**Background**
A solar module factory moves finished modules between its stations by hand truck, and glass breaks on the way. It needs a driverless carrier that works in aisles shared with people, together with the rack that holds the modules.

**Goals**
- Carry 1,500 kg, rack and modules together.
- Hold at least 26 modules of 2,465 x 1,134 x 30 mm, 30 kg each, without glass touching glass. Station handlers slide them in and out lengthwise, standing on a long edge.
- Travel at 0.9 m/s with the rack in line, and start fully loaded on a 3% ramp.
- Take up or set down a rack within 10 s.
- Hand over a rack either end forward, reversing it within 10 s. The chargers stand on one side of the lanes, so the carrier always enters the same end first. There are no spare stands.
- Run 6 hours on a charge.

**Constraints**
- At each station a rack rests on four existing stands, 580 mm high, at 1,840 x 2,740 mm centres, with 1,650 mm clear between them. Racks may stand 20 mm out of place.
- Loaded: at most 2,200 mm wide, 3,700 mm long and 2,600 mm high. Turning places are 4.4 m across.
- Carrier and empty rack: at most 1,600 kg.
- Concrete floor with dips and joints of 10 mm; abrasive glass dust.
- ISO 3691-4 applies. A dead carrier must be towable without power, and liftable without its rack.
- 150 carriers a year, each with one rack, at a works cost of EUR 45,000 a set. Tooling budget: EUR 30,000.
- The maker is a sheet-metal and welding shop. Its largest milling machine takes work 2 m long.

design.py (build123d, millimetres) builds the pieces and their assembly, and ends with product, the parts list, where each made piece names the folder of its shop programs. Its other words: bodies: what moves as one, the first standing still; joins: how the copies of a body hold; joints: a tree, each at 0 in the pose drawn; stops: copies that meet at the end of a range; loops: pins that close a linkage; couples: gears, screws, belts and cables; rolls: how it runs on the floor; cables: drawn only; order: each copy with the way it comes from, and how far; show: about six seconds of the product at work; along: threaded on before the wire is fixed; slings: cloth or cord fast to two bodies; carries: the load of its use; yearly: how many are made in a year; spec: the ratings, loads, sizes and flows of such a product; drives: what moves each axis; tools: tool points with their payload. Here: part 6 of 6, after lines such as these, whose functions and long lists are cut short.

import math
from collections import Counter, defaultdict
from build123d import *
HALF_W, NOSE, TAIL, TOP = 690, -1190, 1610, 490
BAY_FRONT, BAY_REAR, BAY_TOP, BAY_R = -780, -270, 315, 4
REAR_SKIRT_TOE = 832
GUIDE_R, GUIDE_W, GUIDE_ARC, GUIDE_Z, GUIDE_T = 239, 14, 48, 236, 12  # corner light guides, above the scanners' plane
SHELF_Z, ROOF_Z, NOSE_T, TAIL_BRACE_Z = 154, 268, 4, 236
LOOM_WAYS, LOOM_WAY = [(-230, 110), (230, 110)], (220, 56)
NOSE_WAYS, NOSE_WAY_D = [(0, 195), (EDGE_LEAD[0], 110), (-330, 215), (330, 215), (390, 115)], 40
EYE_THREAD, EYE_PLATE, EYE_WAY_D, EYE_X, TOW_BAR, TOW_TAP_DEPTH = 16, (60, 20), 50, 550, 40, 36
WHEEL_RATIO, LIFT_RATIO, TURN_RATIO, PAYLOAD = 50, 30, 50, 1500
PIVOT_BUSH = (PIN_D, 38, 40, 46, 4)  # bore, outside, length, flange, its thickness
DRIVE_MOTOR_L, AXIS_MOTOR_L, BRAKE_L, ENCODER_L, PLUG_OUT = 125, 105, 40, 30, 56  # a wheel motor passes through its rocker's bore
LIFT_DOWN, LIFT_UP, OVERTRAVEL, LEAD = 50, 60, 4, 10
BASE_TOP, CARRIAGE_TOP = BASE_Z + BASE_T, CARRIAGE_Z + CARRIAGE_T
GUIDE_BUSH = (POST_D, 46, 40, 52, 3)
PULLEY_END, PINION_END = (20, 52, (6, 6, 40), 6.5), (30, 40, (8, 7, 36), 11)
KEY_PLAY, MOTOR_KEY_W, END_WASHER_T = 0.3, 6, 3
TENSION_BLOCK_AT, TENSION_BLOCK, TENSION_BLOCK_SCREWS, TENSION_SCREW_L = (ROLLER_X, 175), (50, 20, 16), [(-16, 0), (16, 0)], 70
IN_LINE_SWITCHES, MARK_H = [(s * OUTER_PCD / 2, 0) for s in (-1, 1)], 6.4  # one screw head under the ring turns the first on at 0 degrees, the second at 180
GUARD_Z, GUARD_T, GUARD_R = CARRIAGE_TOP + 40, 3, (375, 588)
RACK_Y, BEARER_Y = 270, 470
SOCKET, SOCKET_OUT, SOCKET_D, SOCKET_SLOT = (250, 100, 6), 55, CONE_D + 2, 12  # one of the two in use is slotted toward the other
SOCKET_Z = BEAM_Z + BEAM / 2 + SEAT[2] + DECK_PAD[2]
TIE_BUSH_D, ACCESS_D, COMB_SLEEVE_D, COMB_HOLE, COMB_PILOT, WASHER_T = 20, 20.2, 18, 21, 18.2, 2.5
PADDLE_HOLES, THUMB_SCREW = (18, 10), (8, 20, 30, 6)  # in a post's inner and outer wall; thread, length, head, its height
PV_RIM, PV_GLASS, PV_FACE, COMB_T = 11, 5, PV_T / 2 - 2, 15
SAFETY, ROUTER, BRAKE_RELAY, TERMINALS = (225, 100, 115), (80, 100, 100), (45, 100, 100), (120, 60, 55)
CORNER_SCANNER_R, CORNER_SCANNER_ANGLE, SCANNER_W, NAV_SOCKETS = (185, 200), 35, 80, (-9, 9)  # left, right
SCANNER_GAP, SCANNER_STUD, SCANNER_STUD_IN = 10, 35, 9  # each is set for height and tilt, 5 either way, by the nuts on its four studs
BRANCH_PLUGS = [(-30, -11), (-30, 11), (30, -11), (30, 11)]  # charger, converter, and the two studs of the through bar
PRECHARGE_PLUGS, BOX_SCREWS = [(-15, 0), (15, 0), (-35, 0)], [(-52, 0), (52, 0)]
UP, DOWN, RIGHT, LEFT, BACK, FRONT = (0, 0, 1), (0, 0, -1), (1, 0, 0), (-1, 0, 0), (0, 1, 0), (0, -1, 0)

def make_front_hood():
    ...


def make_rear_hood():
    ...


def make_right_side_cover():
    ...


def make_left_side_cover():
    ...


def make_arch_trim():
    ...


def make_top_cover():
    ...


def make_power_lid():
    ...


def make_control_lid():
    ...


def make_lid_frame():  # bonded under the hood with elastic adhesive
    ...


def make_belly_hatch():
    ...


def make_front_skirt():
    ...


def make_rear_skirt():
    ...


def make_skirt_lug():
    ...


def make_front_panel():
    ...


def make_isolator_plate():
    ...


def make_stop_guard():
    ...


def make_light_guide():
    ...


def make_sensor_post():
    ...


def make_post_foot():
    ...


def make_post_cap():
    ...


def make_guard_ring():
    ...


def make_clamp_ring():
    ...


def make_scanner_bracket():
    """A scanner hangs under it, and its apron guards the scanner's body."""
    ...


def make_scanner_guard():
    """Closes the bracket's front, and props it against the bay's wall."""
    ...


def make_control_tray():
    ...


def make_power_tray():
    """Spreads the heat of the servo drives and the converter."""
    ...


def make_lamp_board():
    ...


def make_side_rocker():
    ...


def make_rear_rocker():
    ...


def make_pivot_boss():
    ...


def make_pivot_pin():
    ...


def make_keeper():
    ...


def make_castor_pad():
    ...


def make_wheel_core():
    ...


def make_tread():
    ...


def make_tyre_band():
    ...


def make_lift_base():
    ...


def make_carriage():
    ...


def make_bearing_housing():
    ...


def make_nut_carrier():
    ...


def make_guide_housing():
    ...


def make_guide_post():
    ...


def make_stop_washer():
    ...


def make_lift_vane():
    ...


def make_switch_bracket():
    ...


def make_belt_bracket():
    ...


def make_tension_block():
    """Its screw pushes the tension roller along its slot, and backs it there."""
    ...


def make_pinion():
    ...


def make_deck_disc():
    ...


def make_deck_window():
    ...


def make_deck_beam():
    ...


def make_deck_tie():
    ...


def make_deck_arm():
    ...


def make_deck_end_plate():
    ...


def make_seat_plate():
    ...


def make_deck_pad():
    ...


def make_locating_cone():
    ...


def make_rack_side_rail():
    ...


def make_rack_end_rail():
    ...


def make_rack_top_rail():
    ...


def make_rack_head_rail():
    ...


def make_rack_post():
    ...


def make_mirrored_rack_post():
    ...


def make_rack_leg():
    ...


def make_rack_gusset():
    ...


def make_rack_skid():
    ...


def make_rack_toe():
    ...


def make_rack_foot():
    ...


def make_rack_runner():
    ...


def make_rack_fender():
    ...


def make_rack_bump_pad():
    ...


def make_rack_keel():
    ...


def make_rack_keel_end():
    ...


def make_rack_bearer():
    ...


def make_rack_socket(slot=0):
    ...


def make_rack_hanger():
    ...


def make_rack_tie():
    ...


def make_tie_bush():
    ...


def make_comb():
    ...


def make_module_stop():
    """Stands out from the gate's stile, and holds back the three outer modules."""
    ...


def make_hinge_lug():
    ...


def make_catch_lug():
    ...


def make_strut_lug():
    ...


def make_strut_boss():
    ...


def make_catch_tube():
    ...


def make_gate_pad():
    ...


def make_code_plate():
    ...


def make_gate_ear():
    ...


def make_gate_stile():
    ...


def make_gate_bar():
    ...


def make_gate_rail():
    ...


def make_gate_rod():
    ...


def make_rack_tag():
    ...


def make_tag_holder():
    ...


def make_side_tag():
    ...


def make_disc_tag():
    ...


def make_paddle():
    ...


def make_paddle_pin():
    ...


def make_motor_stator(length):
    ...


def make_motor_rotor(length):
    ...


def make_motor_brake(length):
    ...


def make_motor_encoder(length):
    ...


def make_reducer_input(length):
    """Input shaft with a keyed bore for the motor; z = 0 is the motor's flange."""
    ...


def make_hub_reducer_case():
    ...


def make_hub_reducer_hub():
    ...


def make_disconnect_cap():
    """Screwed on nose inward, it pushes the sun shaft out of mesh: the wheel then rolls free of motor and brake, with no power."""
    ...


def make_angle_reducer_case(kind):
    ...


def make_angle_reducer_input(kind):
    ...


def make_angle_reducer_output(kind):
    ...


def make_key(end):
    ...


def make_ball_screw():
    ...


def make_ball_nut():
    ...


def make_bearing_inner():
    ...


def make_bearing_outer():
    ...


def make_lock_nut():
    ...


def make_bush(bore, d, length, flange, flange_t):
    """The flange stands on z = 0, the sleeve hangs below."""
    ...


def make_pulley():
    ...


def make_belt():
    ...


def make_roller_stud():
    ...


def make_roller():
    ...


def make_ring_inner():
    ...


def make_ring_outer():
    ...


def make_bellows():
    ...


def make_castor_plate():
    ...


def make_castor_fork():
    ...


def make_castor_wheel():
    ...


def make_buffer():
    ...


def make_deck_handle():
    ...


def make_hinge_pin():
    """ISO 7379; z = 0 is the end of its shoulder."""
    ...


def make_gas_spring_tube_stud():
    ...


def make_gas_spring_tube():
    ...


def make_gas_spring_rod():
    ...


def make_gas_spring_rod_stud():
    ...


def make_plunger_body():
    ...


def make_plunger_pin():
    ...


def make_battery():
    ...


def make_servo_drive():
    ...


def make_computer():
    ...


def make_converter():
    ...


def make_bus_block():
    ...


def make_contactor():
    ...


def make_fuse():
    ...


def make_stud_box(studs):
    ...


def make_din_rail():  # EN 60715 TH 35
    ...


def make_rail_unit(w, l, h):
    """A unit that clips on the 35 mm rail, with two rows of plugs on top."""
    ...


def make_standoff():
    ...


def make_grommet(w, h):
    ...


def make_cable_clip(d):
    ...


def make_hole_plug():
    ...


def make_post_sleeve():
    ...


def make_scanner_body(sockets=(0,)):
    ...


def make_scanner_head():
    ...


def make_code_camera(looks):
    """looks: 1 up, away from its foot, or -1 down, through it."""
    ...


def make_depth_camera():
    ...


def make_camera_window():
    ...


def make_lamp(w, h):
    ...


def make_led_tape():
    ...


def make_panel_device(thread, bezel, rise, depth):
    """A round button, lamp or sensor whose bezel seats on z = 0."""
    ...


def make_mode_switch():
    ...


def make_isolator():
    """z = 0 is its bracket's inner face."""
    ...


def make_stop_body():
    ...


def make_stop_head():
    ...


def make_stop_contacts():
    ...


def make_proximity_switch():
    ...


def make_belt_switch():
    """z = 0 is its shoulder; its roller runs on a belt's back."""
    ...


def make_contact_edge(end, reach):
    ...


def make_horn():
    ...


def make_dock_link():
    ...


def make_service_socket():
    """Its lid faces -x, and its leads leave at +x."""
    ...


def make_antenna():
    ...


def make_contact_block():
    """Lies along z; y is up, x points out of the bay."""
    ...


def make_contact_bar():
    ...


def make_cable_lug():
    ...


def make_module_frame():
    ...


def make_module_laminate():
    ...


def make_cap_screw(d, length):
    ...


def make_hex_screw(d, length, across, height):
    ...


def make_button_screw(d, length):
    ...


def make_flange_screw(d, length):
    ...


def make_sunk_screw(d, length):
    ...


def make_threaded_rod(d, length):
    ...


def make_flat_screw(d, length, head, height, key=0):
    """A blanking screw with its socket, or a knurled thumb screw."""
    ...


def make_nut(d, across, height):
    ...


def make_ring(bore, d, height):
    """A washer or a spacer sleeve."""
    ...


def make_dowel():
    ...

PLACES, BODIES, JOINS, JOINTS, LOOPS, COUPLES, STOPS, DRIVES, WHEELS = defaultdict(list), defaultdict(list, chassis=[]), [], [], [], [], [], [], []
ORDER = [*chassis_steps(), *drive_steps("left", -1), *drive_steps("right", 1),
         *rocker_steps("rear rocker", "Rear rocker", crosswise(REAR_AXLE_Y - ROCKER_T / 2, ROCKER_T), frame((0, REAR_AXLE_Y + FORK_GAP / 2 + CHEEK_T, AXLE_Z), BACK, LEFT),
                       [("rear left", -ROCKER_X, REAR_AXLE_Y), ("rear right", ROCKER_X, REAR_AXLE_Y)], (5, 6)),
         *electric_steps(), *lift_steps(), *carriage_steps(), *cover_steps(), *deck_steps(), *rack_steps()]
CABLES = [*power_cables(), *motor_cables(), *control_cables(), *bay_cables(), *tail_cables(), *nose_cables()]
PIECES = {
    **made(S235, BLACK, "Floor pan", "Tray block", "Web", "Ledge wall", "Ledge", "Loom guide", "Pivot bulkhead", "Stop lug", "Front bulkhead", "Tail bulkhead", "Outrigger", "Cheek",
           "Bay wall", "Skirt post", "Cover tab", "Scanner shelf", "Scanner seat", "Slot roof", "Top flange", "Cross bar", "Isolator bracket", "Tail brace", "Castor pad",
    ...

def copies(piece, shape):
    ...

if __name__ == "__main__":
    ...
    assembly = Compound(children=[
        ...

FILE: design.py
        *copies("Hole plug", make_hole_plug()),  # Hole plug
        *copies("Blanking screw M16x20", make_flat_screw(EYE_THREAD, 20, 30, 4, 8)),  # Blanking screw M16x20
        *copies("Loom grommet", make_grommet(*LOOM_WAY)),  # Loom grommet
        *copies("Grommet", make_grommet(NOSE_WAY_D, NOSE_WAY_D)),  # Grommet
        *copies("Rocker buffer", make_buffer()),  # Rocker buffer
        *copies("Hub reducer input", make_reducer_input(128)),  # Hub reducer input
        *copies("Hub reducer hub", make_hub_reducer_hub()),  # Hub reducer hub
        *copies("Hub reducer case", make_hub_reducer_case()),  # Hub reducer case
        *copies("Disconnect cap", make_disconnect_cap()),  # Disconnect cap
        *copies("Cap screw M10x40", make_cap_screw(10, 40)),  # Cap screw M10x40
        *copies("Side rocker", make_side_rocker()),  # Side rocker
        *copies("Pivot boss", make_pivot_boss()),  # Pivot boss
        *copies("Castor pad", make_castor_pad()),  # Castor pad
        *copies("Pivot bush", make_bush(*PIVOT_BUSH)),  # Pivot bush
        *copies("Castor wheel", make_castor_wheel()),  # Castor wheel
        *copies("Castor plate", make_castor_plate()),  # Castor plate
        *copies("Castor fork", make_castor_fork()),  # Castor fork
        *copies("Cap screw M10x20", make_cap_screw(10, 20)),  # Cap screw M10x20
        *copies("Pivot pin", make_pivot_pin()),  # Pivot pin
        *copies("Keeper", make_keeper()),  # Keeper
        *copies("Cap screw M6x12", make_cap_screw(6, 12)),  # Cap screw M6x12
        *copies("Wheel motor stator", make_motor_stator(DRIVE_MOTOR_L)),  # Wheel motor stator
        *copies("Wheel motor rotor", make_motor_rotor(DRIVE_MOTOR_L)),  # Wheel motor rotor
        *copies("Wheel motor brake", make_motor_brake(DRIVE_MOTOR_L)),  # Wheel motor brake
        *copies("Wheel motor encoder", make_motor_encoder(DRIVE_MOTOR_L)),  # Wheel motor encoder
        *copies("Cap screw M6x25", make_cap_screw(6, 25)),  # Cap screw M6x25
        *copies("Wheel core", make_wheel_core()),  # Wheel core
        *copies("Tyre band", make_tyre_band()),  # Tyre band
        *copies("Tread", make_tread()),  # Tread
        *copies("Rear rocker", make_rear_rocker()),  # Rear rocker
        *copies("Control tray", make_control_tray()),  # Control tray
        *copies("Computer", make_computer()),  # Computer
        *copies("Cap screw M4x10", make_cap_screw(4, 10)),  # Cap screw M4x10
        *copies("DIN rail", make_din_rail()),  # DIN rail
        *copies("Safety controller", make_rail_unit(*SAFETY)),  # Safety controller
        *copies("Router", make_rail_unit(*ROUTER)),  # Router
        *copies("Brake relay", make_rail_unit(*BRAKE_RELAY)),  # Brake relay
        *copies("Terminals", make_rail_unit(*TERMINALS)),  # Terminals
        *copies("Standoff", make_standoff()),  # Standoff
        *copies("Lamp board", make_lamp_board()),  # Lamp board
        *copies("Cap screw M3x6", make_cap_screw(3, 6)),  # Cap screw M3x6
        *copies("Power tray", make_power_tray()),  # Power tray
        *copies("Servo drive", make_servo_drive()),  # Servo drive
        *copies("Converter", make_converter()),  # Converter
        *copies("Bus block", make_bus_block()),  # Bus block
        *copies("Contactor", make_contactor()),  # Contactor
        *copies("Fuse", make_fuse()),  # Fuse
        *copies("Branch fuses", make_stud_box(BRANCH_PLUGS)),  # Branch fuses
        *copies("Precharge relay", make_stud_box(PRECHARGE_PLUGS)),  # Precharge relay
        *copies("Contact block", make_contact_block()),  # Contact block
        *copies("Contact bar", make_contact_bar()),  # Contact bar
        *copies("Sunk screw M6x70", make_sunk_screw(6, 70)),  # Sunk screw M6x70
        *copies("Sunk screw M6x25", make_sunk_screw(6, 25)),  # Sunk screw M6x25
        *copies("Large washer M6", make_ring(6.4, 18, 1.6)),  # Large washer M6
        *copies("Cable lug", make_cable_lug()),  # Cable lug
        *copies("Spring washer", make_ring(6.4, 14, 1.5)),  # Spring washer
        *copies("Nut M6", make_nut(6, 10, 5.2)),  # Nut M6
        *copies("Floor camera", make_code_camera(-1)),  # Floor camera
        *copies("Cap screw M4x8", make_cap_screw(4, 8)),  # Cap screw M4x8
        *copies("Cap screw M6x16", make_cap_screw(6, 16)),  # Cap screw M6x16
        *copies("Navigation scanner body", make_scanner_body(NAV_SOCKETS)),  # Navigation scanner body
        *copies("Navigation scanner head", make_scanner_head()),  # Navigation scanner head
        *copies("Safety scanner body", make_scanner_body()),  # Safety scanner body
        *copies("Safety scanner head", make_scanner_head()),  # Safety scanner head
        *copies("Scanner stud", make_threaded_rod(5, SCANNER_STUD)),  # Scanner stud
        *copies("Nut M5", make_nut(5, 8, 4.7)),  # Nut M5
        *copies("Scanner guard", make_scanner_guard()),  # Scanner guard
        *copies("Scanner bracket", make_scanner_bracket()),  # Scanner bracket
        *copies("Button screw M5x10", make_button_screw(5, 10)),  # Button screw M5x10
        *copies("Cable clip D6", make_cable_clip(6)),  # Cable clip D6
        *copies("Isolator", make_isolator()),  # Isolator
        *copies("Panel nut M22", make_nut(22, 27, 6)),  # Panel nut M22
        *copies("Horn", make_horn()),  # Horn
        *copies("Dock link", make_dock_link()),  # Dock link
        *copies("Service socket", make_service_socket()),  # Service socket
        *copies("Button screw M6x16", make_button_screw(6, 16)),  # Button screw M6x16
        *copies("Battery", make_battery()),  # Battery
        *copies("Lift base", make_lift_base()),  # Lift base
        *copies("Ball screw", make_ball_screw()),  # Ball screw
        *copies("Ball nut", make_ball_nut()),  # Ball nut
        *copies("Bearing housing", make_bearing_housing()),  # Bearing housing
        *copies("Bearing outer", make_bearing_outer()),  # Bearing outer
        *copies("Bearing inner", make_bearing_inner()),  # Bearing inner
        *copies("Nut carrier", make_nut_carrier()),  # Nut carrier
        *copies("Cap screw M8x25", make_cap_screw(8, 25)),  # Cap screw M8x25
        *copies("Lock nut", make_lock_nut()),  # Lock nut
        *copies("Key", make_key(PULLEY_END)),  # Key
        *copies("Pulley", make_pulley()),  # Pulley
        *copies("End washer", make_ring(6.4, 30, END_WASHER_T)),  # End washer
        *copies("Guide housing", make_guide_housing()),  # Guide housing
        *copies("Guide bush", make_bush(*GUIDE_BUSH)),  # Guide bush
        *copies("Cap screw M6x30", make_cap_screw(6, 30)),  # Cap screw M6x30
        *copies("Guide post", make_guide_post()),  # Guide post
        *copies("Stop washer", make_stop_washer()),  # Stop washer
        *copies("Cap screw M12x30", make_cap_screw(12, 30)),  # Cap screw M12x30
        *copies("Cap screw M12x35", make_cap_screw(12, 35)),  # Cap screw M12x35
        *copies("Lift reducer input", make_angle_reducer_input("Lift")),  # Lift reducer input
        *copies("Lift reducer output", make_angle_reducer_output("Lift")),  # Lift reducer output
        *copies("Axis motor stator", make_motor_stator(AXIS_MOTOR_L)),  # Axis motor stator
        *copies("Axis motor rotor", make_motor_rotor(AXIS_MOTOR_L)),  # Axis motor rotor
        *copies("Axis motor brake", make_motor_brake(AXIS_MOTOR_L)),  # Axis motor brake
        *copies("Axis motor encoder", make_motor_encoder(AXIS_MOTOR_L)),  # Axis motor encoder
        *copies("Lift reducer case", make_angle_reducer_case("Lift")),  # Lift reducer case
        *copies("Switch bracket", make_switch_bracket()),  # Switch bracket
        *copies("Belt bracket", make_belt_bracket()),  # Belt bracket
        *copies("Belt switch", make_belt_switch()),  # Belt switch
        *copies("Proximity switch", make_proximity_switch()),  # Proximity switch
        *copies("Switch nut", make_nut(12, 17, 4)),  # Switch nut
        *copies("Lift vane", make_lift_vane()),  # Lift vane
        *copies("Hex screw M10x16", make_hex_screw(10, 16, 16, MARK_H)),  # Hex screw M10x16
        *copies("Roller stud", make_roller_stud()),  # Roller stud
        *copies("Roller", make_roller()),  # Roller
        *copies("Belt", make_belt()),  # Belt
        *copies("Tension block", make_tension_block()),  # Tension block
        *copies("Hex screw M8x70", make_hex_screw(8, TENSION_SCREW_L, 13, 5.3)),  # Hex screw M8x70
        *copies("Nut M8", make_nut(8, 13, 6.8)),  # Nut M8
        *copies("Washer M12", make_ring(13, 24, 2.5)),  # Washer M12
        *copies("Nut M12", make_nut(12, 18, 10.8)),  # Nut M12
        *copies("Cable clip D10", make_cable_clip(10)),  # Cable clip D10
        *copies("Cable clip D4", make_cable_clip(4)),  # Cable clip D4
        *copies("Dowel", make_dowel()),  # Dowel
        *copies("Carriage", make_carriage()),  # Carriage
        *copies("Turn reducer input", make_angle_reducer_input("Turn")),  # Turn reducer input
        *copies("Turn reducer output", make_angle_reducer_output("Turn")),  # Turn reducer output
        *copies("Turn reducer case", make_angle_reducer_case("Turn")),  # Turn reducer case
        *copies("Turn motor stator", make_motor_stator(DRIVE_MOTOR_L)),  # Turn motor stator
        *copies("Turn motor rotor", make_motor_rotor(DRIVE_MOTOR_L)),  # Turn motor rotor
        *copies("Turn motor brake", make_motor_brake(DRIVE_MOTOR_L)),  # Turn motor brake
        *copies("Turn motor encoder", make_motor_encoder(DRIVE_MOTOR_L)),  # Turn motor encoder
        *copies("Cap screw M8x30", make_cap_screw(8, 30)),  # Cap screw M8x30
        *copies("Pinion", make_pinion()),  # Pinion
        *copies("Pinion key", make_key(PINION_END)),  # Pinion key
        *copies("Pinion washer", make_ring(6.4, 40, END_WASHER_T)),  # Pinion washer
        *copies("Ring inner", make_ring_inner()),  # Ring inner
        *copies("Ring outer", make_ring_outer()),  # Ring outer
        *copies("Cap screw M10x50", make_cap_screw(10, 50)),  # Cap screw M10x50
        *copies("Rack camera", make_code_camera(1)),  # Rack camera
        *copies("Cap screw M6x35", make_cap_screw(6, 35)),  # Cap screw M6x35
        *copies("Light guide", make_light_guide()),  # Light guide
        *copies("LED tape", make_led_tape()),  # LED tape
        *copies("Light spacer", make_ring(4.3, 8, ROOF_Z - GUIDE_Z - GUIDE_T)),  # Light spacer
        *copies("Button screw M4x35", make_button_screw(4, 35)),  # Button screw M4x35
        *copies("Front skirt", make_front_skirt()),  # Front skirt
        *copies("Rear skirt", make_rear_skirt()),  # Rear skirt
        *copies("Skirt lug", make_skirt_lug()),  # Skirt lug
        *copies("Front contact edge", make_contact_edge(NOSE, BAY_FRONT - 5)),  # Front contact edge
        *copies("Rear contact edge", make_contact_edge(TAIL, REAR_SKIRT_TOE + 15)),  # Rear contact edge
        *copies("Button screw M6x10", make_button_screw(6, 10)),  # Button screw M6x10
        *copies("Button screw M6x12", make_button_screw(6, 12)),  # Button screw M6x12
        *copies("Left side cover", make_left_side_cover()),  # Left side cover
        *copies("Right side cover", make_right_side_cover()),  # Right side cover
        *copies("Arch trim", make_arch_trim()),  # Arch trim
        *copies("Front hood", make_front_hood()),  # Front hood
        *copies("Front panel", make_front_panel()),  # Front panel
        *copies("Button screw M5x16", make_button_screw(5, 16)),  # Button screw M5x16
        *copies("Lock nut M5", make_nut(5, 8, 6.2)),  # Lock nut M5
        *copies("Push button", make_panel_device(16, 22, 5, 32)),  # Push button
        *copies("Panel nut M16", make_nut(16, 19, 4)),  # Panel nut M16
        *copies("Mode switch", make_mode_switch()),  # Mode switch
        *copies("Pilot lamp", make_panel_device(12, 20, 8, 18)),  # Pilot lamp
        *copies("Depth camera", make_depth_camera()),  # Depth camera
        *copies("Camera window", make_camera_window()),  # Camera window
        *copies("Cap screw M4x12", make_cap_screw(4, 12)),  # Cap screw M4x12
        *copies("Lid frame", make_lid_frame()),  # Lid frame
        *copies("Antenna", make_antenna()),  # Antenna
        *copies("Red lamp", make_lamp(128, 30)),  # Red lamp
        *copies("Green lamp", make_lamp(114, 48)),  # Green lamp
        *copies("Rear hood", make_rear_hood()),  # Rear hood
        *copies("Isolator plate", make_isolator_plate()),  # Isolator plate
        *copies("Post foot", make_post_foot()),  # Post foot
        *copies("Sensor post", make_sensor_post()),  # Sensor post
        *copies("Post cap", make_post_cap()),  # Post cap
        *copies("Rack sensor", make_panel_device(18, 28, 6, 40)),  # Rack sensor
        *copies("Post sleeve", make_post_sleeve()),  # Post sleeve
        *copies("Top cover", make_top_cover()),  # Top cover
        *copies("Stop guard", make_stop_guard()),  # Stop guard
        *copies("Stop body", make_stop_body()),  # Stop body
        *copies("Stop head", make_stop_head()),  # Stop head
        *copies("Stop nut", make_ring(22, 29, 6)),  # Stop nut
        *copies("Stop contacts", make_stop_contacts()),  # Stop contacts
        *copies("Flange screw M5x10", make_flange_screw(5, 10)),  # Flange screw M5x10
        *copies("Control lid", make_control_lid()),  # Control lid
        *copies("Power lid", make_power_lid()),  # Power lid
        *copies("Belly hatch", make_belly_hatch()),  # Belly hatch
        *copies("Button screw M4x6", make_button_screw(4, 6)),  # Button screw M4x6
        *copies("Bellows", make_bellows()),  # Bellows
        *copies("Clamp ring", make_clamp_ring()),  # Clamp ring
        *copies("Guard spacer", make_ring(6.4, 16, GUARD_Z - CARRIAGE_TOP)),  # Guard spacer
        *copies("Guard ring", make_guard_ring()),  # Guard ring
        *copies("Button screw M6x60", make_button_screw(6, 60)),  # Button screw M6x60
        *copies("Deck disc", make_deck_disc()),  # Deck disc
        *copies("Deck beam", make_deck_beam()),  # Deck beam
        *copies("Deck tie", make_deck_tie()),  # Deck tie
        *copies("Deck arm", make_deck_arm()),  # Deck arm
        *copies("Seat plate", make_seat_plate()),  # Seat plate
        *copies("Deck end plate", make_deck_end_plate()),  # Deck end plate
        *copies("Deck pad", make_deck_pad()),  # Deck pad
        *copies("Locating cone", make_locating_cone()),  # Locating cone
        *copies("Cap screw M10x30", make_cap_screw(10, 30)),  # Cap screw M10x30
        *copies("Deck handle", make_deck_handle()),  # Deck handle
        *copies("Cap screw M8x20", make_cap_screw(8, 20)),  # Cap screw M8x20
        *copies("Cap screw M10x35", make_cap_screw(10, 35)),  # Cap screw M10x35
        *copies("Deck window", make_deck_window()),  # Deck window
        *copies("Rack bearer", make_rack_bearer()),  # Rack bearer
        *copies("Rack socket", make_rack_socket()),  # Rack socket
        *copies("Slotted socket", make_rack_socket(SOCKET_SLOT)),  # Slotted socket
        *copies("Rack keel", make_rack_keel()),  # Rack keel
        *copies("Rack keel end", make_rack_keel_end()),  # Rack keel end
        *copies("Rack hanger", make_rack_hanger()),  # Rack hanger
        *copies("Rack tie", make_rack_tie()),  # Rack tie
        *copies("Code plate", make_code_plate()),  # Code plate
        *copies("Rack side rail", make_rack_side_rail()),  # Rack side rail
        *copies("Rack end rail", make_rack_end_rail()),  # Rack end rail
        *copies("Rack leg", make_rack_leg()),  # Rack leg
        *copies("Rack skid", make_rack_skid()),  # Rack skid
        *copies("Rack gusset", make_rack_gusset()),  # Rack gusset
        *copies("Rack toe", make_rack_toe()),  # Rack toe
        *copies("Rack foot", make_rack_foot()),  # Rack foot
        *copies("Rack runner", make_rack_runner()),  # Rack runner
        *copies("Rack post", make_rack_post()),  # Rack post
        *copies("Mirrored rack post", make_mirrored_rack_post()),  # Mirrored rack post
        *copies("Rack top rail", make_rack_top_rail()),  # Rack top rail
        *copies("Rack head rail", make_rack_head_rail()),  # Rack head rail
        *copies("Tie bush", make_tie_bush()),  # Tie bush
        *copies("Paddle pin", make_paddle_pin()),  # Paddle pin
        *copies("Paddle", make_paddle()),  # Paddle
        *copies("Thumb screw", make_flat_screw(*THUMB_SCREW)),  # Thumb screw
        *copies("Rack fender", make_rack_fender()),  # Rack fender
        *copies("Cap screw M10x25", make_cap_screw(10, 25)),  # Cap screw M10x25
        *copies("Rack bump pad", make_rack_bump_pad()),  # Rack bump pad
        *copies("Comb", make_comb()),  # Comb
        *copies("Comb sleeve", make_ring(10.5, COMB_SLEEVE_D, COMB_T)),  # Comb sleeve
        *copies("Large washer", make_ring(10.5, 30, WASHER_T)),  # Large washer
        *copies("Module frame", make_module_frame()),  # Module frame
        *copies("Module laminate", make_module_laminate()),  # Module laminate
        *copies("Gate stile", make_gate_stile()),  # Gate stile
        *copies("Gate rail", make_gate_rail()),  # Gate rail
        *copies("Gate bar", make_gate_bar()),  # Gate bar
        *copies("Gate rod", make_gate_rod()),  # Gate rod
        *copies("Gate ear", make_gate_ear()),  # Gate ear
        *copies("Module stop", make_module_stop()),  # Module stop
        *copies("Catch tube", make_catch_tube()),  # Catch tube
        *copies("Gate pad", make_gate_pad()),  # Gate pad
        *copies("Hinge lug", make_hinge_lug()),  # Hinge lug
        *copies("Catch lug", make_catch_lug()),  # Catch lug
        *copies("Hinge pin", make_hinge_pin()),  # Hinge pin
        *copies("Plunger body", make_plunger_body()),  # Plunger body
        *copies("Plunger pin", make_plunger_pin()),  # Plunger pin
        *copies("Rack tag", make_rack_tag()),  # Rack tag
        *copies("Tag holder", make_tag_holder()),  # Tag holder
        *copies("Side tag", make_side_tag()),  # Side tag
        *copies("Disc tag", make_disc_tag()),  # Disc tag
        *copies("Strut lug", make_strut_lug()),  # Strut lug
        *copies("Strut boss", make_strut_boss()),  # Strut boss
        *copies("Gas spring tube stud", make_gas_spring_tube_stud()),  # Gas spring tube stud
        *copies("Gas spring rod stud", make_gas_spring_rod_stud()),  # Gas spring rod stud
        *copies("Gas spring tube", make_gas_spring_tube()),  # Gas spring tube
        *copies("Gas spring rod", make_gas_spring_rod()),  # Gas spring rod
    ])

product = {
    "name": "Underride jacking robot with a rack of solar modules",
    "yearly": 150,
    "pieces": PIECES,
    "bodies": BODIES,
    "joins": JOINS,
    "joints": JOINTS,
    "stops": STOPS,
    "loops": LOOPS,
    "couples": COUPLES,
    "drives": DRIVES,
    "rolls": {"along": FRONT, "wheels": WHEELS},
    "slings": [["Bellows-1", "chassis", "carriage"]],
    "cables": CABLES,
    "order": ORDER,  # built on trestles; every screw in metal gets medium threadlocker
    "tools": [{"on": "Deck disc-1", "at": [0, RACK_Y, SOCKET_Z], "payload_kg": PAYLOAD}],
    "carries": [{"on": [f"Deck pad-{k}" for k in (1, 2, 3, 4)], "newtons": round(PAYLOAD * 9.81)}],
    "show": [{"move": {"lift": -LIFT_DOWN}, "seconds": 0.7}, {"light": True, "seconds": 0.3}, {"move": {"lift": LIFT_UP}, "seconds": 1.2},
             {"move": {"roll": 1000}, "seconds": 1.8}, {"move": {"turntable": 180}, "seconds": 2.5}],
    "spec": {"grams": 1450000,
             "volts": 51.2, "run_hours": 6},
}
